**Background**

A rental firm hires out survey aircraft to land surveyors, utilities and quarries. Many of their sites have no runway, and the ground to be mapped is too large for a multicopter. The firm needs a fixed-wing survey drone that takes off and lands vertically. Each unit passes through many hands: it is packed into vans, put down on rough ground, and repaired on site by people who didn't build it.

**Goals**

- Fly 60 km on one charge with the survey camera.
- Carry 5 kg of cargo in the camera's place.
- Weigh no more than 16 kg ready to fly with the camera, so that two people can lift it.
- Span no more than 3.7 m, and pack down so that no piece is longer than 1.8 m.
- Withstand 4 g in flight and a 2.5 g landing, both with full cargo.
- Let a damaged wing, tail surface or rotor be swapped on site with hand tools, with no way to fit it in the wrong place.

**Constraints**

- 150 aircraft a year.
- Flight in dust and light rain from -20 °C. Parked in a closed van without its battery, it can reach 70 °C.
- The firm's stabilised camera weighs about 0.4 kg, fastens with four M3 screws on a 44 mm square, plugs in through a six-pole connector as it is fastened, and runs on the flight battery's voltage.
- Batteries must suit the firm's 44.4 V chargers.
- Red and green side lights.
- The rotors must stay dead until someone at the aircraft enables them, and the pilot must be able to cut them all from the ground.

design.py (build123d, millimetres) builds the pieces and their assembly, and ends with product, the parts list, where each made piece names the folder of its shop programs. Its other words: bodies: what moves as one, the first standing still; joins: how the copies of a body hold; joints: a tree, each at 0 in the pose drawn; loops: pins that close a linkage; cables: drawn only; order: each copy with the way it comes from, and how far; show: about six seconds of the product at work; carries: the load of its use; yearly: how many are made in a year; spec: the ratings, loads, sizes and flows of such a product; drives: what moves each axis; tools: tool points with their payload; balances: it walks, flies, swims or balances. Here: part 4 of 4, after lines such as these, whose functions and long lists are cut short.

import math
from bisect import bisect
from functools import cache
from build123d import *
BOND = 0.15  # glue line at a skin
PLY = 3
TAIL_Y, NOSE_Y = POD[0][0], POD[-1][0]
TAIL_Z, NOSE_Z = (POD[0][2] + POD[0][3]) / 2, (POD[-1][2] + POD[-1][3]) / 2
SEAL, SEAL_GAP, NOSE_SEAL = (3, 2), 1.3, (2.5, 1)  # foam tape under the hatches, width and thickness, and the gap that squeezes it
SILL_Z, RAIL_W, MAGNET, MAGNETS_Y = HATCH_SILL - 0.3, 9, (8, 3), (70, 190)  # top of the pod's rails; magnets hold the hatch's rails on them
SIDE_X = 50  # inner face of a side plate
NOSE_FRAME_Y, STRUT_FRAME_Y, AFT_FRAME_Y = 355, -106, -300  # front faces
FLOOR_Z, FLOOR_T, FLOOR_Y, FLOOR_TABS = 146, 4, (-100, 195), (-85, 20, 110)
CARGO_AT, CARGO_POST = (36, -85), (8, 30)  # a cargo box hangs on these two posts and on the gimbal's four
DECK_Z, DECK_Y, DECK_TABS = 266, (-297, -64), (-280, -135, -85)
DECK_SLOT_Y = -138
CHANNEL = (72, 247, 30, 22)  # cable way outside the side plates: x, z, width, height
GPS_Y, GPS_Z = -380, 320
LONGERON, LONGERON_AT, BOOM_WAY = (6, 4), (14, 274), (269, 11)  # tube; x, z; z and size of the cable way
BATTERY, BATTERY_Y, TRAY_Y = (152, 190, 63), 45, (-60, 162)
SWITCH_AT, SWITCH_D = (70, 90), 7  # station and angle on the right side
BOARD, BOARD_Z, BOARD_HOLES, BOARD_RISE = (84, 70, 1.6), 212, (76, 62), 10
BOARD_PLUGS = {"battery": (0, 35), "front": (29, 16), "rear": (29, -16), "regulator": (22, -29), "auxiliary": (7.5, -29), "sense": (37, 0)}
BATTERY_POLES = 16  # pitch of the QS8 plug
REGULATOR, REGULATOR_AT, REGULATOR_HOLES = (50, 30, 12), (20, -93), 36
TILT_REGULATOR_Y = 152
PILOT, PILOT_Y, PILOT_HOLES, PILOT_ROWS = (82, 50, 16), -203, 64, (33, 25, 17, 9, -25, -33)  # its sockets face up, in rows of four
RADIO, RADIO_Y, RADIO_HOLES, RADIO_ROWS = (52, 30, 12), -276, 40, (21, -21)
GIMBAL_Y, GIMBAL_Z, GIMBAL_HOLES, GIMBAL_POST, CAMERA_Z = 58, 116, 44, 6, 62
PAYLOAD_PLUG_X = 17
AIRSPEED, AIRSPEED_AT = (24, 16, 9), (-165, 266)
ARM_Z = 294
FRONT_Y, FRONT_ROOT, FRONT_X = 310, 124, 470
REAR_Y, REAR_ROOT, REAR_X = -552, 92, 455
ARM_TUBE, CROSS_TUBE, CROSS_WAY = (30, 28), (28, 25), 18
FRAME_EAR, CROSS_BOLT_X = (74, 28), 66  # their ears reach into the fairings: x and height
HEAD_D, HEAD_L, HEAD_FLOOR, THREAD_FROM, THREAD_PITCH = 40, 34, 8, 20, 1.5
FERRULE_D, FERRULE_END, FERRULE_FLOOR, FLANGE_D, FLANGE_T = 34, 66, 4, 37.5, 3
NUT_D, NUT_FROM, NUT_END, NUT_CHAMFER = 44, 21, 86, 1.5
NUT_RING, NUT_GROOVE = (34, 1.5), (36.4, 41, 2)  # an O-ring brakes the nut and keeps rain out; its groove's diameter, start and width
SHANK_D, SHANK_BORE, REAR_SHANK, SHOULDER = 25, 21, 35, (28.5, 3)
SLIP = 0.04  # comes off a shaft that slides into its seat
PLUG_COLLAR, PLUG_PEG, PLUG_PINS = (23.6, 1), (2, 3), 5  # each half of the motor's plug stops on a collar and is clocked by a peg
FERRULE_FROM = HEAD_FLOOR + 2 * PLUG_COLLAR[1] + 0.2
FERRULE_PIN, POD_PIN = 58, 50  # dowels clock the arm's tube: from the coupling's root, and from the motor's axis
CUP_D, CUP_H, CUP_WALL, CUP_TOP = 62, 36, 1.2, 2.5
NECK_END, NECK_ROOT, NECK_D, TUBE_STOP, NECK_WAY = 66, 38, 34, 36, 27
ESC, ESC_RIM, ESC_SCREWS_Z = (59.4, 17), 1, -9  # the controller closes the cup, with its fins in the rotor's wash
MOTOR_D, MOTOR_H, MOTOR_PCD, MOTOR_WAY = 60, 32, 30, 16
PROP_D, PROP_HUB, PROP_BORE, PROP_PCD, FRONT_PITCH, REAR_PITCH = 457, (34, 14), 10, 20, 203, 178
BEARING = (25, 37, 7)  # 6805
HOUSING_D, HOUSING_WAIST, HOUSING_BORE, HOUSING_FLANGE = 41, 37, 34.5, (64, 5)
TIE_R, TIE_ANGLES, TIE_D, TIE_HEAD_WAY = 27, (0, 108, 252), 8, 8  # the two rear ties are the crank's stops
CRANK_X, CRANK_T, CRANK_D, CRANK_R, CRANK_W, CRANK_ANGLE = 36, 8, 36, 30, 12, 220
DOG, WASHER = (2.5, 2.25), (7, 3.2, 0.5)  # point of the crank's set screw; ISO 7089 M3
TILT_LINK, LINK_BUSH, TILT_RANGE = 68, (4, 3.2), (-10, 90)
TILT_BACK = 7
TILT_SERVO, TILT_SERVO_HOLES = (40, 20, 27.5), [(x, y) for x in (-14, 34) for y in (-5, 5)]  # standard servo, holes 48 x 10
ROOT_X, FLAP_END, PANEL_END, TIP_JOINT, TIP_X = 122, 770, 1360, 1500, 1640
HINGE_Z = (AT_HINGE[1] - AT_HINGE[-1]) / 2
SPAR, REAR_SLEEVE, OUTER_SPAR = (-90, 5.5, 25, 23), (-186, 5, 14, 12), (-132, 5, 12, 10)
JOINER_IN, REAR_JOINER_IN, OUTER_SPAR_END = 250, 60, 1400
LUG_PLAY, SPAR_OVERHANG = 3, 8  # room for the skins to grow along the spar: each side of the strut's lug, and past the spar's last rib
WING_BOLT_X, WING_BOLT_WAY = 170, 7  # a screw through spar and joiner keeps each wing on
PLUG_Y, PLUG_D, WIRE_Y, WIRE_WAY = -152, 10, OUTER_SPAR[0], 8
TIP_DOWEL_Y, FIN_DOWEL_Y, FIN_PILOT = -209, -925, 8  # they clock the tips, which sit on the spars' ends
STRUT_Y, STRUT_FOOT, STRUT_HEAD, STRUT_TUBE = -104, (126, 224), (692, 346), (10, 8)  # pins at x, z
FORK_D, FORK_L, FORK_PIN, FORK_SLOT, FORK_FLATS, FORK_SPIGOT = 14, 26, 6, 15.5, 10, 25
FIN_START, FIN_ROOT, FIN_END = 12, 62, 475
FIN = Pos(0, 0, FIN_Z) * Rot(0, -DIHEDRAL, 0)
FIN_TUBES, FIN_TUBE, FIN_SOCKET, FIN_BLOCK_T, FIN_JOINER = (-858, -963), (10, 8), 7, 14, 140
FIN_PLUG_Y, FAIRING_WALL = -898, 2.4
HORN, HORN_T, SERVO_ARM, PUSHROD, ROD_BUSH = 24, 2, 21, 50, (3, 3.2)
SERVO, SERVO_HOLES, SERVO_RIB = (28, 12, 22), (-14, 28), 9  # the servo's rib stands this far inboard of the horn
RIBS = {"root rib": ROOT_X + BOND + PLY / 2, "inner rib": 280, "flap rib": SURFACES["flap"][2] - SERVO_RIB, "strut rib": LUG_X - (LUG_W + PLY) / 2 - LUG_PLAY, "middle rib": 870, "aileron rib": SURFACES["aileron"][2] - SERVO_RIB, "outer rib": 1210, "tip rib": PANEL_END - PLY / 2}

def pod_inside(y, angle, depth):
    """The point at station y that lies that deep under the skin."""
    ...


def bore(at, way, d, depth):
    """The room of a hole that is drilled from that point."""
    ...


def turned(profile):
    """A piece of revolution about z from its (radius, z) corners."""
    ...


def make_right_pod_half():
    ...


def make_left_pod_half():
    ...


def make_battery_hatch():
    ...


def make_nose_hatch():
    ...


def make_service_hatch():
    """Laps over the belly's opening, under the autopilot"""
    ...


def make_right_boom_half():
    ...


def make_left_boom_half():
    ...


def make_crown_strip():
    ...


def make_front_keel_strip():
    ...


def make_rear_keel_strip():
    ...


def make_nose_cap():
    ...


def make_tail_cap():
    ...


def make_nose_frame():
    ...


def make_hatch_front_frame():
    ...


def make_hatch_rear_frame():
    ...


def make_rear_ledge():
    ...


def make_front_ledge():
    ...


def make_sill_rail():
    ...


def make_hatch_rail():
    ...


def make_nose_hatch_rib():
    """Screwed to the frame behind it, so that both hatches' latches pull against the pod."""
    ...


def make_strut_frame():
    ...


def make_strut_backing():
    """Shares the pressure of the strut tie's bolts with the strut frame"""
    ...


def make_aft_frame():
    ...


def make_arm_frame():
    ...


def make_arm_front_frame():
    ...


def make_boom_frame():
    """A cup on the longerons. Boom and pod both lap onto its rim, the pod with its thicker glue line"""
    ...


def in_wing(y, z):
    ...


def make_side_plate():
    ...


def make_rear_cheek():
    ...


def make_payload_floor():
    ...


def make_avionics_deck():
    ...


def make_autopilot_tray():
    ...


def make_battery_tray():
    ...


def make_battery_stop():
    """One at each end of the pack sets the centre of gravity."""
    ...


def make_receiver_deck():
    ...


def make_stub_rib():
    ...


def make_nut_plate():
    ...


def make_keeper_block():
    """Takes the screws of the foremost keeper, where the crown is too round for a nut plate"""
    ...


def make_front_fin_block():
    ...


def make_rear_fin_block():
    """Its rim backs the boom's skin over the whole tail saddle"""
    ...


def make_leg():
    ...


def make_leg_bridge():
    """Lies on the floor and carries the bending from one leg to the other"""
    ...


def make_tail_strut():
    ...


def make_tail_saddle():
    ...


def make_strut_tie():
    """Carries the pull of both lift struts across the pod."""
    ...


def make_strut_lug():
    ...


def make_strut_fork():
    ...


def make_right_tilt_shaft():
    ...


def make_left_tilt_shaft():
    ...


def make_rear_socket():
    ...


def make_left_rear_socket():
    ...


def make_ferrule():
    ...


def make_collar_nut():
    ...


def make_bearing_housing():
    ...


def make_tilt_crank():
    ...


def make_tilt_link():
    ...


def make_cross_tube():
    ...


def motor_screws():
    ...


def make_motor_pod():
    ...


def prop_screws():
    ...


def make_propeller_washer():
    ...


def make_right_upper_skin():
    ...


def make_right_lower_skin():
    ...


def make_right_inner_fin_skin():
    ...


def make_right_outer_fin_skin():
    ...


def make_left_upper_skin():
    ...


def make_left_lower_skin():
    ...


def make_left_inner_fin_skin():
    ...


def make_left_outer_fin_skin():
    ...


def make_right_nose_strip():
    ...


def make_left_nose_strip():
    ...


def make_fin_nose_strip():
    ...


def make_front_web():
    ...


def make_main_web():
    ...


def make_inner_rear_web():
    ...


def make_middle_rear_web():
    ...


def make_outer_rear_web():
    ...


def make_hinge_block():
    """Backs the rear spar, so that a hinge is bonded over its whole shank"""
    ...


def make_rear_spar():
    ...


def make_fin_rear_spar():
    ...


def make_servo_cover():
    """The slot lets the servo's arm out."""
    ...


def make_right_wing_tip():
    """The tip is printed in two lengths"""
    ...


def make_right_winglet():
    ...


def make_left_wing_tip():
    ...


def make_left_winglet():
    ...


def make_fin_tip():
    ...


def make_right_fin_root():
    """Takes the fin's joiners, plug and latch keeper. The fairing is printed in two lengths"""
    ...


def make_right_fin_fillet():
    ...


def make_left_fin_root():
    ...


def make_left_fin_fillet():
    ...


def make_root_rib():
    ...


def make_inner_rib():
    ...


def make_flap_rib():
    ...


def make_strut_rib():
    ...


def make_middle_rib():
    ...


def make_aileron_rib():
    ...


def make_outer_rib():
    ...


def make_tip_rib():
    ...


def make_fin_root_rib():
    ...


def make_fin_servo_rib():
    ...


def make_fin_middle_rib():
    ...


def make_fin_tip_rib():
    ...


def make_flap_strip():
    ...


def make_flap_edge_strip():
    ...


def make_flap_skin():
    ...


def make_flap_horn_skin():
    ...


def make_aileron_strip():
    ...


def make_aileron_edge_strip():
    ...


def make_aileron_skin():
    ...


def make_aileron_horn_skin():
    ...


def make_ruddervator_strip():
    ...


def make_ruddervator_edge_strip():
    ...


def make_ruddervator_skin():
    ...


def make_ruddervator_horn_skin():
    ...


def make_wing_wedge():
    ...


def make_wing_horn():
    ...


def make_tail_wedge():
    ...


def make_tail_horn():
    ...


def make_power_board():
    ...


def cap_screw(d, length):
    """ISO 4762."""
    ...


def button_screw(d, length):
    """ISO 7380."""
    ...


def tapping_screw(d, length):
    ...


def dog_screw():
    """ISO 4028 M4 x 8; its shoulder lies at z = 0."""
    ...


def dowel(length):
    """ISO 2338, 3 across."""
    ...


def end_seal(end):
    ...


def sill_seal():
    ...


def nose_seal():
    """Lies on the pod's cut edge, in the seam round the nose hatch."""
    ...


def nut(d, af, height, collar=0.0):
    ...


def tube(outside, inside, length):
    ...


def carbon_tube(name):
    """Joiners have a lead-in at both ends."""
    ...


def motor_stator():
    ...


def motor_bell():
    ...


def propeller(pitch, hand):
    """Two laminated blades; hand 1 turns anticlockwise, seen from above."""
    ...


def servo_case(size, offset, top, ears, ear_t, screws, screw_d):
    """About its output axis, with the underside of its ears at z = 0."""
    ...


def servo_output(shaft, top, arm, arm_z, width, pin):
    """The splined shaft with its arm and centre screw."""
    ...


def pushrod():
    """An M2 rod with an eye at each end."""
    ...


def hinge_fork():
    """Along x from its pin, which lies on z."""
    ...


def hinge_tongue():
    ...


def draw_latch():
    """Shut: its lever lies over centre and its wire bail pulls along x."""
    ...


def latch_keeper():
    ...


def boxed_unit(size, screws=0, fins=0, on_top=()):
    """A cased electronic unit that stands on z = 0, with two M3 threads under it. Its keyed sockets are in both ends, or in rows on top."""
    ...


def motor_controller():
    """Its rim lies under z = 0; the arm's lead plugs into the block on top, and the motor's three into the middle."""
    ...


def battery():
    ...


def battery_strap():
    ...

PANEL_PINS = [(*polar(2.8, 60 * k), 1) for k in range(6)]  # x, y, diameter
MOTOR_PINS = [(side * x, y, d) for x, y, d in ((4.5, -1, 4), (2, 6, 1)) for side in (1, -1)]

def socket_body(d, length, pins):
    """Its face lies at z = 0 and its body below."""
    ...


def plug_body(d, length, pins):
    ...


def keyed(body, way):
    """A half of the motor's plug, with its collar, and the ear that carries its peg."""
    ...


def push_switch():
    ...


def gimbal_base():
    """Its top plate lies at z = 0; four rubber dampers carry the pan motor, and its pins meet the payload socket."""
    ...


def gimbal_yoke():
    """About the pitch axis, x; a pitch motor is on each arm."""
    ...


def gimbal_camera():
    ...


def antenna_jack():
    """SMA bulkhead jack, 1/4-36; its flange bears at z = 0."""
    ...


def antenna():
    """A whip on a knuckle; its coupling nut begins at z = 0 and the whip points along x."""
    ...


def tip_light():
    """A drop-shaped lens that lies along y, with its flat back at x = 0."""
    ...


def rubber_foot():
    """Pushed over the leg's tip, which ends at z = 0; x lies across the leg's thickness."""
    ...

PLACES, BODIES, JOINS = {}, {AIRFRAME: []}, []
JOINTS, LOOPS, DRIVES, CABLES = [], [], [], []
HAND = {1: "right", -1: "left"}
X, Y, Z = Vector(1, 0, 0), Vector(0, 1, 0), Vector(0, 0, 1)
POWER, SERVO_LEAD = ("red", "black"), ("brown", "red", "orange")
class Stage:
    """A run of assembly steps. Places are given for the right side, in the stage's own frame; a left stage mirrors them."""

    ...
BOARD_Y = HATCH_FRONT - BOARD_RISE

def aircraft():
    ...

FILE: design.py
# Electrics
# Main rail: 12-cell 16 Ah pack with its own 200 A fuse, 44.4 V, 75 A in a loaded hover and 180 A for seconds, by 6 AWG leads and an anti-spark QS8 plug (110 A, 300 A for seconds), the isolator, to the power board's shunt.
# Each rotor motor (17 A in a loaded hover, 42 A at most, sensorless; 73 N at 8400 rpm behind and 7800 in front): its own 60 A controller in the motor pod, fed from the power board by XT60 and 12 AWG through the coupling's plug, which also carries its signal from the autopilot; three 14 AWG phases plug into it.
# The power board has four XT30 outlets, each behind its own 5 A fuse: tilt rail, servo rail, avionics rail and payload.
# Tilt rail: 7.4 V, 20 A regulator, to the two tilt servos (9 A each at peak torque), whose signals it passes on from the autopilot.
# Servo rail: 7.4 V, 15 A regulator, to the autopilot's output rail; from there one lead through a root plug to each wing (flap and aileron servo, tip light) and fin (ruddervator servo): 2.2 A a servo at peak torque, 13.4 A in all.
# Avionics rail: 5.3 V, 3 A regulator, to the autopilot, which feeds satellite receiver, command receiver, radio and airspeed sensor, 1.5 A in all, and reads the board's voltage and current.
# Payload: the pack's voltage, 0.3 A at most, and a control lead from the autopilot, to the socket that the gimbal's pins meet as it is screwed on.
# Stop: the safety switch, on three cores for supply, contact and lamp, holds all outputs dead until pressed; a switch on the transmitter cuts the four controllers.
def harness():
    plug = lambda name, side=1: Vector(side * BOARD_PLUGS[name][0], BOARD_Y - BOARD[2], BOARD_Z + BOARD_PLUGS[name][1])
    main, near, far, over = Stage(""), (PILOT[1] - 6) / 8, (PILOT[1] - 6) * 3 / 8, DECK_Z + PILOT[2] + 18
    to_pilot = lambda x, row, z=over: [(x, PILOT_Y + PILOT_ROWS[row], z), (x, PILOT_Y + PILOT_ROWS[row], DECK_Z + PILOT[2] - 1)]
    up_to_pilot = lambda x, row, z: [(x, DECK_SLOT_Y, z), (x, DECK_SLOT_Y, over + 5 * row), *to_pilot(x, row, over + 5 * row)]
    pack, inlet, tilt_feed = Vector(0, BATTERY_Y + BATTERY[1] / 2 - 7, DECK_Z + PLY + BATTERY[2]), plug("battery") - Y * 7, Vector(REGULATOR[0] / 2 - 1, TILT_REGULATOR_Y, DECK_Z - REGULATOR[2] / 2)
    for side, finish in ((1, "red rubber"), (-1, "black rubber")):
        main.cable(8, finish, *(p + X * side * BATTERY_POLES / 2 for p in (pack, pack + Z * 32, Vector(0, inlet.Y, pack.Z + 32), inlet)))
    for side in HAND:
        s, tilt = Stage("", side), f"{HAND[side]} tilt"
        front, rear = (Vector(root + HEAD_FLOOR + PLUG_COLLAR[1] - 14, y, ARM_Z) for root, y in ((FRONT_ROOT, FRONT_Y), (REAR_ROOT, REAR_Y)))
        into_shaft = [(22, 200, 280), (12, FRONT_Y - 45, ARM_Z), (12, FRONT_Y, ARM_Z), front]
        s.wires(4.2, POWER, X + Z, plug("front"), plug("front") - Y * 35, *into_shaft, last=tilt)
        s.cable(2, "white plastic", *up_to_pilot(near, 0, 239)[::-1], (near, 110, 239), (14, 190, 239), *(Vector(p) - Z * 5 for p in into_shaft), last=tilt)
        s.wires(4.2, POWER, X + Z, plug("rear"), (28, -125, plug("rear").Z), (62, -180, 214), (62, -283, 233), (68, -312, 244), (4, -375, 248), (3, -430, ARM_Z), (3, REAR_Y, ARM_Z), (CROSS_BOLT_X - 15, REAR_Y, ARM_Z + 5.5), rear + Z * 5.5)
        s.cable(2, "white plastic", *to_pilot(near, 5)[::-1], (near, -420, over), (3, -480, ARM_Z - 5), (3, REAR_Y, ARM_Z - 5), rear - Z * 5)
        feed = REGULATOR_AT[1] + REGULATOR[0] / 2 - 1
        s.wires(2.5, POWER, X, plug("regulator"), plug("regulator") - Y * 40, (REGULATOR_AT[0], 50, 232), (REGULATOR_AT[0], 5, 232), (REGULATOR_AT[0], -45, tilt_feed.Z), (REGULATOR_AT[0], feed, tilt_feed.Z))
        s.wires(2.5, POWER, X, (far, feed - REGULATOR[0] + 2, tilt_feed.Z), *up_to_pilot(far, 0, tilt_feed.Z))
        s.wires(1.8, SERVO_LEAD, Z, (72, FRONT_Y - 30, ARM_Z - TILT_LINK), (72, 270, ARM_Z - TILT_LINK), (72, 248, CHANNEL[1]), (72, 200, CHANNEL[1]), (42, 175, 244), tilt_feed + (18, 4, 0), tilt_feed + Y * 4)
        s.cable(2, "white plastic", tilt_feed - Y * 5, tilt_feed + (10, -5, 0), (34, 120, 242), (far, 60, 242), *up_to_pilot(far, 1, 242))
        y, z = in_wing(PLUG_Y, HINGE_Z)
        s.cable(5, "black plastic", (ROOT_X - BOND - 14, y, z), (far, y, z), *to_pilot(far, 2, 325))
        fin_way = [Plane(FIN).from_local_coords((x, FIN_PLUG_Y, 0)) for x in (4, FIN_ROOT - 14)]
        s.wires(1.3, SERVO_LEAD, X, *to_pilot(far, 4, over - 4)[::-1], (10, -280, over - 4), (10, -420, over - 4), (2.5, -510, BOOM_WAY[0] - 1), (2.5, -878, BOOM_WAY[0] - 1), *fin_way)
    main.wires(2.5, POWER, Z, plug("auxiliary"), plug("auxiliary") - Y * 30, (38, 160, 215), tilt_feed + X * 14, tilt_feed)
    payload = Vector(PAYLOAD_PLUG_X, GIMBAL_Y, FLOOR_Z + FLOOR_T)
    main.wires(1.8, POWER, X, plug("auxiliary", -1), plug("auxiliary", -1) - Y * 60, payload + Z * 25, payload)
    main.cable(2, "black plastic", payload - Y * 2.5, payload + (0, -2.5, 15), (near, 20, payload.Z + 15), *up_to_pilot(near, 1, payload.Z + 15))
    main.cable(3, "grey plastic", plug("sense"), plug("sense") - Y * 50, (-near, 50, 235), *up_to_pilot(-near, 1, 235))
    switch = pod_inside(*SWITCH_AT, 19 - BOND)
    main.wires(1.2, (*POWER, "white"), Z, switch, switch - X * 12, (82, 45, CHANNEL[1]), (82, -130, CHANNEL[1]), (66, PILOT_Y + PILOT_ROWS[3], over), *to_pilot(far, 3))
    main.cable(2, "grey plastic", (0, REGULATOR_AT[1] - 19, DECK_Z + PLY + 5), (0, -125, DECK_Z + PLY + 5), (near, -135, over + 10), *to_pilot(near, 2, over + 10))
    radio = [Vector(x, RADIO_Y + 3, DECK_Z + RADIO[2] - 1) for x in RADIO_ROWS]
    main.cable(2, "grey plastic", radio[0], radio[0] + Z * 16, *to_pilot(far, 5, radio[0].Z + 16))
    main.cable(3, "black plastic", (0, GPS_Y + 20, GPS_Z + 10.5), (0, -335, GPS_Z + 10.5), (0, -315, over + 7), *to_pilot(near, 4, over + 7))
    main.cable(2.5, "brown plastic", radio[1], radio[1] + Z * 14, (0, -295, 291), (0, -420, 291), (0, -510, BOOM_WAY[0] + 2), (0, -990, BOOM_WAY[0] + 2), (0, -1060, TAIL_Z), (0, TAIL_Y + 8 - BOND, TAIL_Z))
    sensor = Vector(-SIDE_X - PLY - AIRSPEED[2] / 2, *AIRSPEED_AT)
    hose = [(0, NOSE_Y - 20, NOSE_Z), (0, NOSE_Y - 35, NOSE_Z), (-64, 375, CHANNEL[1]), (-64, -115, CHANNEL[1]), sensor + Y * 25, sensor + Y * (AIRSPEED[0] / 2 - 1)]
    main.cable(3, "clear", *hose)  # total pressure; the sensor's static port is open to the vented pod
    main.cable(2, "grey plastic", sensor - Y * (AIRSPEED[0] / 2 - 1), sensor - Y * 26, (sensor.X, PILOT_Y + PILOT_ROWS[3], over), *to_pilot(-far, 3))


ORDER = aircraft()
harness()


# Carbon tubes, bought cut to length: outside, bore, length; joiners are ground to slide in their sleeves
CARBON = {
    "Front arm tube": (*ARM_TUBE, FRONT_X - TUBE_STOP - FRONT_ROOT - FERRULE_FROM - FERRULE_FLOOR),
    "Rear arm tube": (*ARM_TUBE, REAR_X - TUBE_STOP - REAR_ROOT - FERRULE_FROM - FERRULE_FLOOR),
    "Centre sleeve": (*SPAR[2:], 2 * (ROOT_X - BOND)),
    "Main joiner": (SPAR[3] - 0.1, 21, 2 * (ROOT_X + JOINER_IN)),
    "Rear joiner": (REAR_SLEEVE[3] - 0.2, 10, 2 * (ROOT_X + REAR_JOINER_IN)),
    "Wing spar": (*SPAR[2:], RIBS["aileron rib"] + SPAR_OVERHANG - ROOT_X),
    "Outer spar": (*OUTER_SPAR[2:], OUTER_SPAR_END - RIBS["middle rib"]),
    "Rear sleeve": (*REAR_SLEEVE[2:], RIBS["inner rib"] + 4 - ROOT_X),
    "Strut tube": (*STRUT_TUBE, math.dist(STRUT_FOOT, STRUT_HEAD) - 2 * (FORK_L - FORK_PIN)),
    "Longeron": (*LONGERON, AFT_FRAME_Y - FIN_TUBES[1] + 12),
    "Fin spar": (*FIN_TUBE, FIN_END - FIN_ROOT + FIN_PILOT),
    "Fin sleeve": (*FIN_TUBE, FIN_JOINER + FIN_SOCKET - FIN_ROOT),
    "Fin joiner": (FIN_TUBE[1] - 0.1, 5, FIN_JOINER),
}
CARBON_HOLES = {  # drilled across them: from the first end, depth
    **{name: [(at, 3) for at in (FERRULE_PIN - FERRULE_FROM - FERRULE_FLOOR, CARBON[name][2] + TUBE_STOP - POD_PIN)] for name in ("Front arm tube", "Rear arm tube")},
    "Wing spar": [(WING_BOLT_X - ROOT_X - BOND, SPAR[2])],
    "Main joiner": [(ROOT_X + JOINER_IN + side * WING_BOLT_X, SPAR[2]) for side in HAND],
}


def copies(name, piece):
    return [place * piece for place in PLACES[name]]


if __name__ == "__main__":
    assembly = Compound(children=[
        *copies("Right pod half", make_right_pod_half()),  # Right pod half
        *copies("Left pod half", make_left_pod_half()),  # Left pod half
        *copies("Battery hatch", make_battery_hatch()),  # Battery hatch
        *copies("Nose hatch", make_nose_hatch()),  # Nose hatch
        *copies("Service hatch", make_service_hatch()),  # Service hatch
        *copies("Right boom half", make_right_boom_half()),  # Right boom half
        *copies("Left boom half", make_left_boom_half()),  # Left boom half
        *copies("Crown strip", make_crown_strip()),  # Crown strip
        *copies("Front keel strip", make_front_keel_strip()),  # Front keel strip
        *copies("Rear keel strip", make_rear_keel_strip()),  # Rear keel strip
        *copies("Nose cap", make_nose_cap()),  # Nose cap
        *copies("Right upper skin", make_right_upper_skin()),  # Right upper skin
        *copies("Left upper skin", make_left_upper_skin()),  # Left upper skin
        *copies("Right lower skin", make_right_lower_skin()),  # Right lower skin
        *copies("Left lower skin", make_left_lower_skin()),  # Left lower skin
        *copies("Right wing tip", make_right_wing_tip()),  # Right wing tip
        *copies("Left wing tip", make_left_wing_tip()),  # Left wing tip
        *copies("Right winglet", make_right_winglet()),  # Right winglet
        *copies("Left winglet", make_left_winglet()),  # Left winglet
        *copies("Servo cover", make_servo_cover()),  # Servo cover
        *copies("Right inner fin skin", make_right_inner_fin_skin()),  # Right inner fin skin
        *copies("Left inner fin skin", make_left_inner_fin_skin()),  # Left inner fin skin
        *copies("Right outer fin skin", make_right_outer_fin_skin()),  # Right outer fin skin
        *copies("Left outer fin skin", make_left_outer_fin_skin()),  # Left outer fin skin
        *copies("Right fin root", make_right_fin_root()),  # Right fin root
        *copies("Left fin root", make_left_fin_root()),  # Left fin root
        *copies("Right fin fillet", make_right_fin_fillet()),  # Right fin fillet
        *copies("Left fin fillet", make_left_fin_fillet()),  # Left fin fillet
        *copies("Fin tip", make_fin_tip()),  # Fin tip
        *copies("Flap skin", make_flap_skin()),  # Flap skin
        *copies("Flap horn skin", make_flap_horn_skin()),  # Flap horn skin
        *copies("Aileron skin", make_aileron_skin()),  # Aileron skin
        *copies("Aileron horn skin", make_aileron_horn_skin()),  # Aileron horn skin
        *copies("Ruddervator skin", make_ruddervator_skin()),  # Ruddervator skin
        *copies("Ruddervator horn skin", make_ruddervator_horn_skin()),  # Ruddervator horn skin
        *copies("Tail cap", make_tail_cap()),  # Tail cap
        *copies("Tail saddle", make_tail_saddle()),  # Tail saddle
        *copies("Front fin block", make_front_fin_block()),  # Front fin block
        *copies("Rear fin block", make_rear_fin_block()),  # Rear fin block
        *copies("Nose frame", make_nose_frame()),  # Nose frame
        *copies("Hatch front frame", make_hatch_front_frame()),  # Hatch front frame
        *copies("Hatch rear frame", make_hatch_rear_frame()),  # Hatch rear frame
        *copies("Strut frame", make_strut_frame()),  # Strut frame
        *copies("Strut backing", make_strut_backing()),  # Strut backing
        *copies("Aft frame", make_aft_frame()),  # Aft frame
        *copies("Arm frame", make_arm_frame()),  # Arm frame
        *copies("Arm front frame", make_arm_front_frame()),  # Arm front frame
        *copies("Boom frame", make_boom_frame()),  # Boom frame
        *copies("Side plate", make_side_plate()),  # Side plate
        *copies("Rear cheek", make_rear_cheek()),  # Rear cheek
        *copies("Payload floor", make_payload_floor()),  # Payload floor
        *copies("Avionics deck", make_avionics_deck()),  # Avionics deck
        *copies("Autopilot tray", make_autopilot_tray()),  # Autopilot tray
        *copies("Hinge block", make_hinge_block()),  # Hinge block
        *copies("Battery tray", make_battery_tray()),  # Battery tray
        *copies("Battery stop", make_battery_stop()),  # Battery stop
        *copies("Rear ledge", make_rear_ledge()),  # Rear ledge
        *copies("Front ledge", make_front_ledge()),  # Front ledge
        *copies("Sill rail", make_sill_rail()),  # Sill rail
        *copies("Hatch rail", make_hatch_rail()),  # Hatch rail
        *copies("Nose hatch rib", make_nose_hatch_rib()),  # Nose hatch rib
        *copies("Receiver deck", make_receiver_deck()),  # Receiver deck
        *copies("Stub rib", make_stub_rib()),  # Stub rib
        *copies("Root rib", make_root_rib()),  # Root rib
        *copies("Inner rib", make_inner_rib()),  # Inner rib
        *copies("Flap rib", make_flap_rib()),  # Flap rib
        *copies("Strut rib", make_strut_rib()),  # Strut rib
        *copies("Middle rib", make_middle_rib()),  # Middle rib
        *copies("Aileron rib", make_aileron_rib()),  # Aileron rib
        *copies("Outer rib", make_outer_rib()),  # Outer rib
        *copies("Tip rib", make_tip_rib()),  # Tip rib
        *copies("Fin root rib", make_fin_root_rib()),  # Fin root rib
        *copies("Fin servo rib", make_fin_servo_rib()),  # Fin servo rib
        *copies("Fin middle rib", make_fin_middle_rib()),  # Fin middle rib
        *copies("Fin tip rib", make_fin_tip_rib()),  # Fin tip rib
        *copies("Rear spar", make_rear_spar()),  # Rear spar
        *copies("Fin rear spar", make_fin_rear_spar()),  # Fin rear spar
        *copies("Wing wedge", make_wing_wedge()),  # Wing wedge
        *copies("Tail wedge", make_tail_wedge()),  # Tail wedge
        *copies("Flap strip", make_flap_strip()),  # Flap strip
        *copies("Aileron strip", make_aileron_strip()),  # Aileron strip
        *copies("Ruddervator strip", make_ruddervator_strip()),  # Ruddervator strip
        *copies("Flap edge strip", make_flap_edge_strip()),  # Flap edge strip
        *copies("Aileron edge strip", make_aileron_edge_strip()),  # Aileron edge strip
        *copies("Ruddervator edge strip", make_ruddervator_edge_strip()),  # Ruddervator edge strip
        *copies("Front web", make_front_web()),  # Front web
        *copies("Main web", make_main_web()),  # Main web
        *copies("Inner rear web", make_inner_rear_web()),  # Inner rear web
        *copies("Middle rear web", make_middle_rear_web()),  # Middle rear web
        *copies("Outer rear web", make_outer_rear_web()),  # Outer rear web
        *copies("Right nose strip", make_right_nose_strip()),  # Right nose strip
        *copies("Left nose strip", make_left_nose_strip()),  # Left nose strip
        *copies("Fin nose strip", make_fin_nose_strip()),  # Fin nose strip
        *copies("Right tilt shaft", make_right_tilt_shaft()),  # Right tilt shaft
        *copies("Left tilt shaft", make_left_tilt_shaft()),  # Left tilt shaft
        *copies("Rear socket", make_rear_socket()),  # Rear socket
        *copies("Left rear socket", make_left_rear_socket()),  # Left rear socket
        *copies("Ferrule", make_ferrule()),  # Ferrule
        *copies("Collar nut", make_collar_nut()),  # Collar nut
        *copies("Motor pod", make_motor_pod()),  # Motor pod
        *copies("Propeller washer", make_propeller_washer()),  # Propeller washer
        *copies("Bearing housing", make_bearing_housing()),  # Bearing housing
        *copies("Tilt crank", make_tilt_crank()),  # Tilt crank
        *copies("Tilt link", make_tilt_link()),  # Tilt link
        *copies("Cross tube", make_cross_tube()),  # Cross tube
        *copies("Strut tie", make_strut_tie()),  # Strut tie
        *copies("Strut lug", make_strut_lug()),  # Strut lug
        *copies("Strut fork", make_strut_fork()),  # Strut fork
        *copies("Tail strut", make_tail_strut()),  # Tail strut
        *copies("Nut plate", make_nut_plate()),  # Nut plate
        *copies("Keeper block", make_keeper_block()),  # Keeper block
        *copies("Wing horn", make_wing_horn()),  # Wing horn
        *copies("Tail horn", make_tail_horn()),  # Tail horn
        *copies("Leg", make_leg()),  # Leg
        *copies("Leg bridge", make_leg_bridge()),  # Leg bridge
        *copies("Power board", make_power_board()),  # Power board
        *copies("Front arm tube", carbon_tube("Front arm tube")),  # Front arm tube
        *copies("Rear arm tube", carbon_tube("Rear arm tube")),  # Rear arm tube
        *copies("Centre sleeve", carbon_tube("Centre sleeve")),  # Centre sleeve
        *copies("Main joiner", carbon_tube("Main joiner")),  # Main joiner
        *copies("Rear joiner", carbon_tube("Rear joiner")),  # Rear joiner
        *copies("Wing spar", carbon_tube("Wing spar")),  # Wing spar
        *copies("Outer spar", carbon_tube("Outer spar")),  # Outer spar
        *copies("Rear sleeve", carbon_tube("Rear sleeve")),  # Rear sleeve
        *copies("Strut tube", carbon_tube("Strut tube")),  # Strut tube
        *copies("Longeron", carbon_tube("Longeron")),  # Longeron
        *copies("Fin spar", carbon_tube("Fin spar")),  # Fin spar
        *copies("Fin sleeve", carbon_tube("Fin sleeve")),  # Fin sleeve
        *copies("Fin joiner", carbon_tube("Fin joiner")),  # Fin joiner
        *copies("Motor stator", motor_stator()),  # Motor stator
        *copies("Motor bell", motor_bell()),  # Motor bell
        *copies("Front propeller CCW", propeller(FRONT_PITCH, 1)),  # Front propeller CCW
        *copies("Front propeller CW", propeller(FRONT_PITCH, -1)),  # Front propeller CW
        *copies("Rear propeller CCW", propeller(REAR_PITCH, 1)),  # Rear propeller CCW
        *copies("Rear propeller CW", propeller(REAR_PITCH, -1)),  # Rear propeller CW
        *copies("Motor socket", keyed(socket_body(SHANK_BORE - 0.1, 14, MOTOR_PINS), -1)),  # Motor socket
        *copies("Motor plug", keyed(plug_body(SHANK_BORE - 0.1, 12, MOTOR_PINS), 1)),  # Motor plug
        *copies("Panel socket", socket_body(PLUG_D, 14, PANEL_PINS)),  # Panel socket
        *copies("Panel plug", plug_body(PLUG_D, 12, PANEL_PINS)),  # Panel plug
        *copies("Payload socket", socket_body(PLUG_D, FLOOR_Z + FLOOR_T - GIMBAL_Z, PANEL_PINS)),  # Payload socket
        *copies("Tilt servo", servo_case(TILT_SERVO, 10, 8, 54, 2.5, TILT_SERVO_HOLES, 3.4)),  # Tilt servo
        *copies("Tilt servo arm", servo_output(6, 8, CRANK_R, (9, SIDE_X - CRANK_X), 8, 3)),  # Tilt servo arm
        *copies("Wing servo", servo_case(SERVO, 7, 4.5, 47, 1.5, [(u, 0) for u in SERVO_HOLES], 2.2)),  # Wing servo
        *copies("Wing servo arm", servo_output(3.6, 4.5, SERVO_ARM, (6, SERVO_RIB + (HORN_T - PLY) / 2), 5, 2)),  # Wing servo arm
        *copies("Pushrod", pushrod()),  # Pushrod
        *copies("Hinge fork", hinge_fork()),  # Hinge fork
        *copies("Hinge tongue", hinge_tongue()),  # Hinge tongue
        *copies("Draw latch", draw_latch()),  # Draw latch
        *copies("Latch keeper", latch_keeper()),  # Latch keeper
        *copies("Bearing inner ring", tube(28.8, BEARING[0], BEARING[2])),  # Bearing inner ring
        *copies("Bearing outer ring", tube(BEARING[1], 28.9, BEARING[2])),  # Bearing outer ring
        *copies("Link bush", tube(LINK_BUSH[0] - SLIP, 3.1, LINK_BUSH[1])),  # Link bush
        *copies("Rod bush", tube(ROD_BUSH[0] - SLIP, 2.1, ROD_BUSH[1])),  # Rod bush
        *copies("Tilt tie", tube(TIE_D, 4, 2 * (SIDE_X - HOUSING_FLANGE[1]))),  # Tilt tie
        *copies("Gimbal post", tube(GIMBAL_POST, 3, FLOOR_Z - GIMBAL_Z)),  # Gimbal post
        *copies("Cargo post", tube(CARGO_POST[0], 4, CARGO_POST[1])),  # Cargo post
        *copies("Washer M3", tube(*WASHER)),  # Washer M3
        *copies("O-ring", Solid.make_torus(sum(NUT_RING) / 2, NUT_RING[1] / 2)),  # O-ring
        *copies("Rear seal", end_seal("rear")),  # Rear seal
        *copies("Front seal", end_seal("front")),  # Front seal
        *copies("Sill seal", sill_seal()),  # Sill seal
        *copies("Nose seal", nose_seal()),  # Nose seal
        *copies("Magnet 8x3", bore((0, 0, 0), Z, *MAGNET)),  # Magnet 8x3
        *copies("Board spacer", tube(6, 3, BOARD_RISE)),  # Board spacer
        *copies("Battery", battery()),  # Battery
        *copies("Battery strap", battery_strap()),  # Battery strap
        *copies("Motor controller", motor_controller()),  # Motor controller
        *copies("Servo regulator", boxed_unit(REGULATOR, REGULATOR_HOLES, 6)),  # Servo regulator
        *copies("Tilt regulator", boxed_unit(REGULATOR, REGULATOR_HOLES, 6)),  # Tilt regulator
        *copies("Avionics regulator", boxed_unit(REGULATOR, REGULATOR_HOLES)),  # Avionics regulator
        *copies("Autopilot", boxed_unit(PILOT, PILOT_HOLES, on_top=PILOT_ROWS)),  # Autopilot
        *copies("Telemetry radio", boxed_unit(RADIO, RADIO_HOLES, 6, RADIO_ROWS)),  # Telemetry radio
        *copies("Command receiver", boxed_unit((40, 22, 10))),  # Command receiver
        *copies("Satellite receiver", boxed_unit((42, 42, 15))),  # Satellite receiver
        *copies("Airspeed sensor", boxed_unit(AIRSPEED)),  # Airspeed sensor
        *copies("Safety switch", push_switch()),  # Safety switch
        *copies("Switch nut", nut(SWITCH_D, 10, 2)),  # Switch nut
        *copies("Pitot tube", turned([(1, 0), (3, 0), (3, 38), (2, 41), (2, 54), (1, 55)])),  # Pitot tube
        *copies("Antenna jack", antenna_jack()),  # Antenna jack
        *copies("Antenna", antenna()),  # Antenna
        *copies("Red light", tip_light()),  # Red light
        *copies("Green light", tip_light()),  # Green light
        *copies("Gimbal base", gimbal_base()),  # Gimbal base
        *copies("Gimbal yoke", gimbal_yoke()),  # Gimbal yoke
        *copies("Gimbal camera", gimbal_camera()),  # Gimbal camera
        *copies("Rubber foot", rubber_foot()),  # Rubber foot
        *copies("Dowel 3x8", dowel(8)),  # Dowel 3x8
        *copies("Dowel 3x6", dowel(6)),  # Dowel 3x6
        *copies("Dowel 3x12", dowel(12)),  # Dowel 3x12
        *copies("Dog screw M4x8", dog_screw()),  # Dog screw M4x8
        *copies("Nut M2", nut(2, 4, 1.6)),  # Nut M2
        *copies("Nut M3", nut(3, 5.5, 2.4)),  # Nut M3
        *copies("Lock nut M3", nut(3, 5.5, 2.4, 1.6)),  # Lock nut M3
        *copies("Lock nut M4", nut(4, 7, 3.2, 1.8)),  # Lock nut M4
        *copies("Button screw M3x10", button_screw(3, 10)),  # Button screw M3x10
        *copies("Button screw M3x20", button_screw(3, 20)),  # Button screw M3x20
        *copies("Button screw M3x6", button_screw(3, 6)),  # Button screw M3x6
        *copies("Button screw M3x8", button_screw(3, 8)),  # Button screw M3x8
        *copies("Button screw M4x10", button_screw(4, 10)),  # Button screw M4x10
        *copies("Button screw M4x12", button_screw(4, 12)),  # Button screw M4x12
        *copies("Button screw M4x16", button_screw(4, 16)),  # Button screw M4x16
        *copies("Button screw M4x8", button_screw(4, 8)),  # Button screw M4x8
        *copies("Screw M2x6", cap_screw(2, 6)),  # Screw M2x6
        *copies("Screw M2x8", cap_screw(2, 8)),  # Screw M2x8
        *copies("Screw M3x10", cap_screw(3, 10)),  # Screw M3x10
        *copies("Screw M3x16", cap_screw(3, 16)),  # Screw M3x16
        *copies("Screw M3x18", cap_screw(3, 18)),  # Screw M3x18
        *copies("Screw M3x25", cap_screw(3, 25)),  # Screw M3x25
        *copies("Screw M3x30", cap_screw(3, 30)),  # Screw M3x30
        *copies("Screw M3x40", cap_screw(3, 40)),  # Screw M3x40
        *copies("Screw M3x8", cap_screw(3, 8)),  # Screw M3x8
        *copies("Screw M4x16", cap_screw(4, 16)),  # Screw M4x16
        *copies("Tapping screw 2.9x16", tapping_screw(2.9, 16)),  # Tapping screw 2.9x16
        *copies("Tapping screw 2.9x9.5", tapping_screw(2.9, 9.5)),  # Tapping screw 2.9x9.5
    ])

MADE = [
    ("ASA", "white plastic", "Right pod half, Left pod half, Battery hatch, Nose hatch, Service hatch, Right boom half, Left boom half, Boom frame, Crown strip, Front keel strip, Rear keel strip, Nose cap, Right upper skin, Left upper skin, Right lower skin, Left lower skin, Right wing tip, Left wing tip, Right winglet, Left winglet, Servo cover, Right inner fin skin, Left inner fin skin, Right outer fin skin, Left outer fin skin, Right fin root, Left fin root, Right fin fillet, Left fin fillet, Fin tip, Flap skin, Flap horn skin, Aileron skin, Aileron horn skin, Ruddervator skin, Ruddervator horn skin"),
    ("ASA", "black plastic", "Tail cap, Tail saddle, Keeper block, Front fin block, Rear fin block"),
    ("plywood", "birch", "Nose frame, Hatch front frame, Hatch rear frame, Strut frame, Strut backing, Aft frame, Arm frame, Arm front frame, Side plate, Rear cheek, Payload floor, Avionics deck, Autopilot tray, Hinge block, Battery tray, Battery stop, Rear ledge, Front ledge, Sill rail, Hatch rail, Nose hatch rib, Receiver deck, Stub rib, Root rib, Inner rib, Flap rib, Strut rib, Middle rib, Aileron rib, Outer rib, Tip rib, Fin root rib, Fin servo rib, Fin middle rib, Fin tip rib"),
    ("plywood", "white paint", "Rear spar, Fin rear spar, Wing wedge, Tail wedge"),
    ("cedar", "white paint", "Flap strip, Aileron strip, Ruddervator strip"),
    ("foam", "white plastic", "Flap edge strip, Aileron edge strip, Ruddervator edge strip, Front web, Main web, Inner rear web, Middle rear web, Outer rear web, Right nose strip, Left nose strip, Fin nose strip"),  # rigid structural foam
    ("aluminium 6061-T6", "black anodised", "Right tilt shaft, Left tilt shaft, Rear socket, Left rear socket, Ferrule, Collar nut, Motor pod, Propeller washer, Bearing housing, Tilt crank, Tilt link, Cross tube, Strut tie, Strut lug, Strut fork, Nut plate, Wing horn, Tail horn"),
    ("aluminium 7075-T6", "aluminium", "Leg, Leg bridge"),
    ("aluminium 7075-T6", "black anodised", "Tail strut"),
    ("FR4", "green plastic", "Power board"),
]


def bought(name, grams, finish="black plastic", material="ABS", threads=()):
    return {"bought": name, "grams": grams, "finish": finish, "material": material, **({"threads": list(threads)} if threads else {})}


def thread(d, pitch, start, end, male=False):
    return {"male": male, "d": d, "pitch": pitch, "from": list(start), "to": list(end)}


def mounts(spacing):
    return [thread(3, 0.5, (x, 0, 0), (x, 0, 6)) for x in (-spacing / 2, spacing / 2)]


ALLOY, DARK = "aluminium 6061-T6", "#1c1c1e paint"
MOTOR = "brushless outrunner motor 5215, 220 rpm/V, 44.4 V 1850 W, with its two ball bearings"
TILT_SERVO_NAME = "steel-geared brushless servo 7.4 V, 6 N m, 300:1, magnetic sensor, with arm"
WING_SERVO_NAME = "metal-geared wing servo 7.4 V, 1.2 N m, with arm"
GIMBAL = "two-axis camera gimbal, wide input, 44.4 V 6 W, with a brushless servo motor and encoder on each axis, dampers and camera"
LATCH = "miniature over-centre draw latch with keeper, 100 N, whose sprung bail takes up 1 mm"
HINGE = "pinned nylon hinge point, 3 mm"
PIECES = {name: {"folder": name.lower().replace(" ", "_"), "material": material, "finish": finish} for material, finish, names in MADE for name in names.split(", ")}
PIECES |= {name: bought(f"carbon fibre tube {round(d)} x {bore_d} x {length:.0f}", round(1.55e-3 * math.pi / 4 * (d * d - bore_d * bore_d) * length, 1), DARK, "carbon fibre") for name, (d, bore_d, length) in CARBON.items()}
PIECES |= {f"{which} propeller {hand}": bought(f"laminated beech propeller 18 x {pitch / 25.4:.1f} inch, {hand}", 62, "#e0a060 paint", "beech") for which, pitch in (("Front", FRONT_PITCH), ("Rear", REAR_PITCH)) for hand in ("CW", "CCW")}
STANDARDS = {"Screw": "ISO4762", "Button screw": "ISO7380", "Tapping screw": "TAPPING", "Washer": "ISO7089", "Nut": "ISO4032", "Lock nut": "ISO10511", "Dowel": "ISO2338"}
PIECES |= {name: {"bought": f"{STANDARDS[kind]} {size}", "material": "stainless steel 304"} for name in PLACES for kind, _, size in [name.rpartition(" ")] if kind in STANDARDS and name not in PIECES}
PIECES |= {
    "Motor stator": bought(MOTOR, 165, DARK, ALLOY, [thread(4, 0.7, (x, y, 0), (x, y, 6.5)) for x, y in motor_screws()]),
    "Motor bell": bought(MOTOR, 105, DARK, ALLOY, [thread(3, 0.5, (x, y, MOTOR_H), (x, y, MOTOR_H - 6)) for x, y in prop_screws()]),
    "Motor socket": bought("keyed round socket 21 mm, two 4 mm contacts of 60 A and two for signals", 5, "yellow plastic", "PA6"),
    "Motor plug": bought("keyed round plug 21 mm, two 4 mm contacts of 60 A and two for signals", 5, "yellow plastic", "PA6"),
    "Panel socket": bought("six-pole blind-mate socket, 5 A", 2, material="PA6"),
    "Panel plug": bought("six-pole blind-mate plug, 5 A", 2, material="PA6"),
    "Payload socket": bought("six-pole blind-mate socket, 5 A, long body", 4, material="PA6"),
    "Tilt servo": bought(TILT_SERVO_NAME, 72, DARK, ALLOY),
    "Tilt servo arm": bought(TILT_SERVO_NAME, 9, "red paint", ALLOY, [thread(3, 0.5, (CRANK_R, 0, SIDE_X - CRANK_X), (CRANK_R, 0, 9))]),
    "Wing servo": bought(WING_SERVO_NAME, 24, DARK, ALLOY),
    "Wing servo arm": bought(WING_SERVO_NAME, 2, DARK, ALLOY, [thread(2, 0.4, (SERVO_ARM, 0, 8.5), (SERVO_ARM, 0, 6))]),
    "Pushrod": bought("M2 pushrod with two rod ends, 50 between eyes", 2.5, DARK, "stainless steel 304"),
    "Hinge fork": bought(HINGE, 0.2, "white plastic", "PA6"),
    "Hinge tongue": bought(HINGE, 0.2, "white plastic", "PA6"),
    "Draw latch": bought(LATCH, 5, "stainless steel", "stainless steel 304"),
    "Latch keeper": bought(LATCH, 1.5, "stainless steel", "stainless steel 304"),
    "Bearing inner ring": {"bought": "BEARING 6805"},
    "Bearing outer ring": {"bought": "BEARING 6805"},
    "Link bush": bought("spacer sleeve 3 x 4 x 3.2", 0.12, "brass", "brass C360"),
    "Rod bush": bought("spacer sleeve 2 x 3 x 3.2", 0.09, "brass", "brass C360"),
    "Tilt tie": bought("round spacer M4 x 90, tapped", 9, "aluminium", ALLOY, [thread(4, 0.7, (0, 0, z), (0, 0, to)) for z, to in ((0, 12), (90, 78))]),
    "Gimbal post": bought("round spacer M3 x 30, tapped", 1.8, DARK, ALLOY, [thread(3, 0.5, (0, 0, 0), (0, 0, FLOOR_Z - GIMBAL_Z))]),
    "Cargo post": bought("round spacer M4 x 30, tapped", 3.2, DARK, ALLOY, [thread(4, 0.7, (0, 0, 0), (0, 0, CARGO_POST[1]))]),
    "Dog screw M4x8": bought("set screw with dog point, ISO 4028 M4 x 8", 0.5, "stainless steel", "stainless steel 304", [thread(4, 0.7, (0, 0, 8 - DOG[1]), (0, 0, 0), True)]),
    "O-ring": {"bought": "ORING {}x{}".format(*NUT_RING), "material": "rubber EPDM"},
    **{name: bought("soft self-adhesive foam tape {} x {}, cut to length".format(*size), grams, "light grey rubber", "foam") for name, size, grams in (("Rear seal", SEAL, 0.3), ("Front seal", SEAL, 0.2), ("Sill seal", SEAL, 0.2), ("Nose seal", NOSE_SEAL, 0.1))},
    "Magnet 8x3": {"bought": "MAGNET 8x3"},
    "Board spacer": bought("round spacer M3 x 10, tapped", 1.7, "brass", "brass C360", [thread(3, 0.5, (0, 0, 0), (0, 0, BOARD_RISE))]),
    "Battery": bought("lithium-polymer battery 12S 44.4 V 16 Ah 15C, with protection board, 200 A fuse, thermistor, handle and anti-spark QS8 plug", 3900, "#2b3a55 plastic"),
    "Battery strap": bought("rubber-faced hook-and-loop battery strap, 20 wide", 10, "red plastic", "fabric"),
    "Motor controller": bought("round sensorless motor controller 60 V 60 A, sealed, with heat sink", 75, DARK, ALLOY, [thread(3, 0.5, *((0, way * r, CUP_H / 2 + ESC_SCREWS_Z) for r in (ESC[0] / 2, ESC[0] / 2 - 6))) for way in (1, -1)]),
    "Servo regulator": bought("step-down regulator 60 V in, 7.4 V 15 A out, fused", 42, "blue paint", ALLOY, mounts(REGULATOR_HOLES)),
    "Tilt regulator": bought("step-down regulator 60 V in, 7.4 V 20 A out, with two servo sockets", 45, "blue paint", ALLOY, mounts(REGULATOR_HOLES)),

    "Avionics regulator": bought("step-down regulator 60 V in, 5.3 V 3 A out, fused", 24, threads=mounts(REGULATOR_HOLES)),
    "Autopilot": bought("autopilot 5 V 3 W, with damped inertial sensors, barometer and 14 outputs", 75, "orange plastic", threads=mounts(PILOT_HOLES)),
    "Telemetry radio": bought("telemetry radio 5 V 4 W, 900 MHz", 40, "aluminium", ALLOY, mounts(RADIO_HOLES)),
    "Command receiver": bought("radio control receiver 5 V 0.3 W, 2.4 GHz", 12),
    "Satellite receiver": bought("satellite receiver with compass, 5 V 0.6 W", 35),
    "Airspeed sensor": bought("differential pressure sensor 5 V 0.02 W", 4),
    "Safety switch": bought("lit safety push switch 5 V, 7 mm", 3, "red plastic", threads=[thread(SWITCH_D, 0.75, (0, 0, 0), (0, 0, -14), True)]),
    "Switch nut": bought("panel nut M7 x 0.75", 0.7, "brass", "brass C360", [thread(SWITCH_D, 0.75, (0, 0, 0), (0, 0, 2))]),
    "Pitot tube": bought("pitot tube, 6 mm", 4, "aluminium", ALLOY),
    "Antenna jack": bought("SMA bulkhead jack", 3, "brass", "brass C360", [thread(6.35, 0.7, (0, 0, -3), (0, 0, -10), True)]),
    "Antenna": bought("whip antenna 900 MHz, with SMA knuckle", 22, threads=[thread(6.35, 0.7, (0, 0, 0), (0, 0, -7.5))]),
    "Red light": bought("red wing-tip LED light 7.4 V 0.5 W", 4, "#e8431c plastic", "PC"),
    "Green light": bought("green wing-tip LED light 7.4 V 0.5 W", 4, "#cfe0a8 plastic", "PC"),
    "Gimbal base": bought(GIMBAL, 70, DARK, ALLOY),
    "Gimbal yoke": bought(GIMBAL, 130, DARK, ALLOY),
    "Gimbal camera": bought(GIMBAL, 160, DARK, ALLOY),
    "Rubber foot": bought("rubber end cap for flat bar 20 x 5", 2, "grey rubber", "rubber EPDM"),
}
COUPLING_THREAD = thread(HEAD_D, THREAD_PITCH, (0, 0, THREAD_FROM), (0, 0, HEAD_L), True)
for name in ("Right tilt shaft", "Left tilt shaft", "Rear socket", "Left rear socket"):
    PIECES[name]["threads"] = [COUPLING_THREAD]
PIECES["Collar nut"]["threads"] = [thread(HEAD_D, THREAD_PITCH, (0, 0, NUT_FROM), (0, 0, HEAD_L))]

ROTORS = [f"{which} {hand} rotor" for which in ("front", "rear") for hand in HAND.values()]


def both(**joints):
    return {f"{hand} {name}": value for name, value in joints.items() for hand in HAND.values()}


def spun(front, rear):
    return {name: front if name.startswith("front") else rear for name in ROTORS}


product = {
    "name": "Tilt-rotor survey drone",
    "yearly": 150,
    "pieces": PIECES,
    "bodies": BODIES,
    "joins": JOINS,
    "joints": JOINTS,
    "loops": LOOPS,
    "drives": DRIVES,
    "cables": CABLES,
    "order": ORDER,
    "balances": True,
    # The cargo box takes the gimbal's place, with its middle under the cargo posts.
    "tools": [{"on": "Cargo post-1", "at": [0, CARGO_AT[1], FLOOR_Z - CARGO_POST[1]], "payload_kg": 5}],
    "carries": [{"on": ["Cargo post-1", "Cargo post-2"], "newtons": 49}],
    "show": [
        {"move": {**spun(1080, 1080), **both(tilt=TILT_BACK, flap=20), "camera pitch": 45}, "seconds": 1.3, "steady": True},
        {"move": {**spun(2520, 2160), **both(tilt=TILT_BACK + TILT_RANGE[1], flap=0, ruddervator=-20), "camera pitch": 85}, "seconds": 1.7, "steady": True},
        {"move": {**spun(3240, 2160), "right aileron": -22, "left aileron": 28, "right ruddervator": 20, "left ruddervator": -28, "camera pan": 80}, "seconds": 0.9, "steady": True},
        {"move": {**spun(3960, 2160), "right aileron": 28, "left aileron": -22, "right ruddervator": -28, "left ruddervator": 20, "camera pan": -80}, "seconds": 0.9, "steady": True},
        {"move": {**spun(5400, 3600), **both(tilt=0, aileron=0, ruddervator=0), "camera pan": 0, "camera pitch": 90}, "seconds": 1.6, "steady": True},
    ],
    "spec": {
        "grams": 12000, "size": [3300, 1620, 620], "volts": 44.4, "watts": 3300,
        "loads": [{"on": "Motor pod-1", "newtons": 73, "way": [0, 0, 1]}, {"on": "Motor pod-2", "newtons": 73, "way": [0, 0, 1]}, {"on": "Cargo post-1", "newtons": 98, "way": [0, 0, -1]}],
    },
}
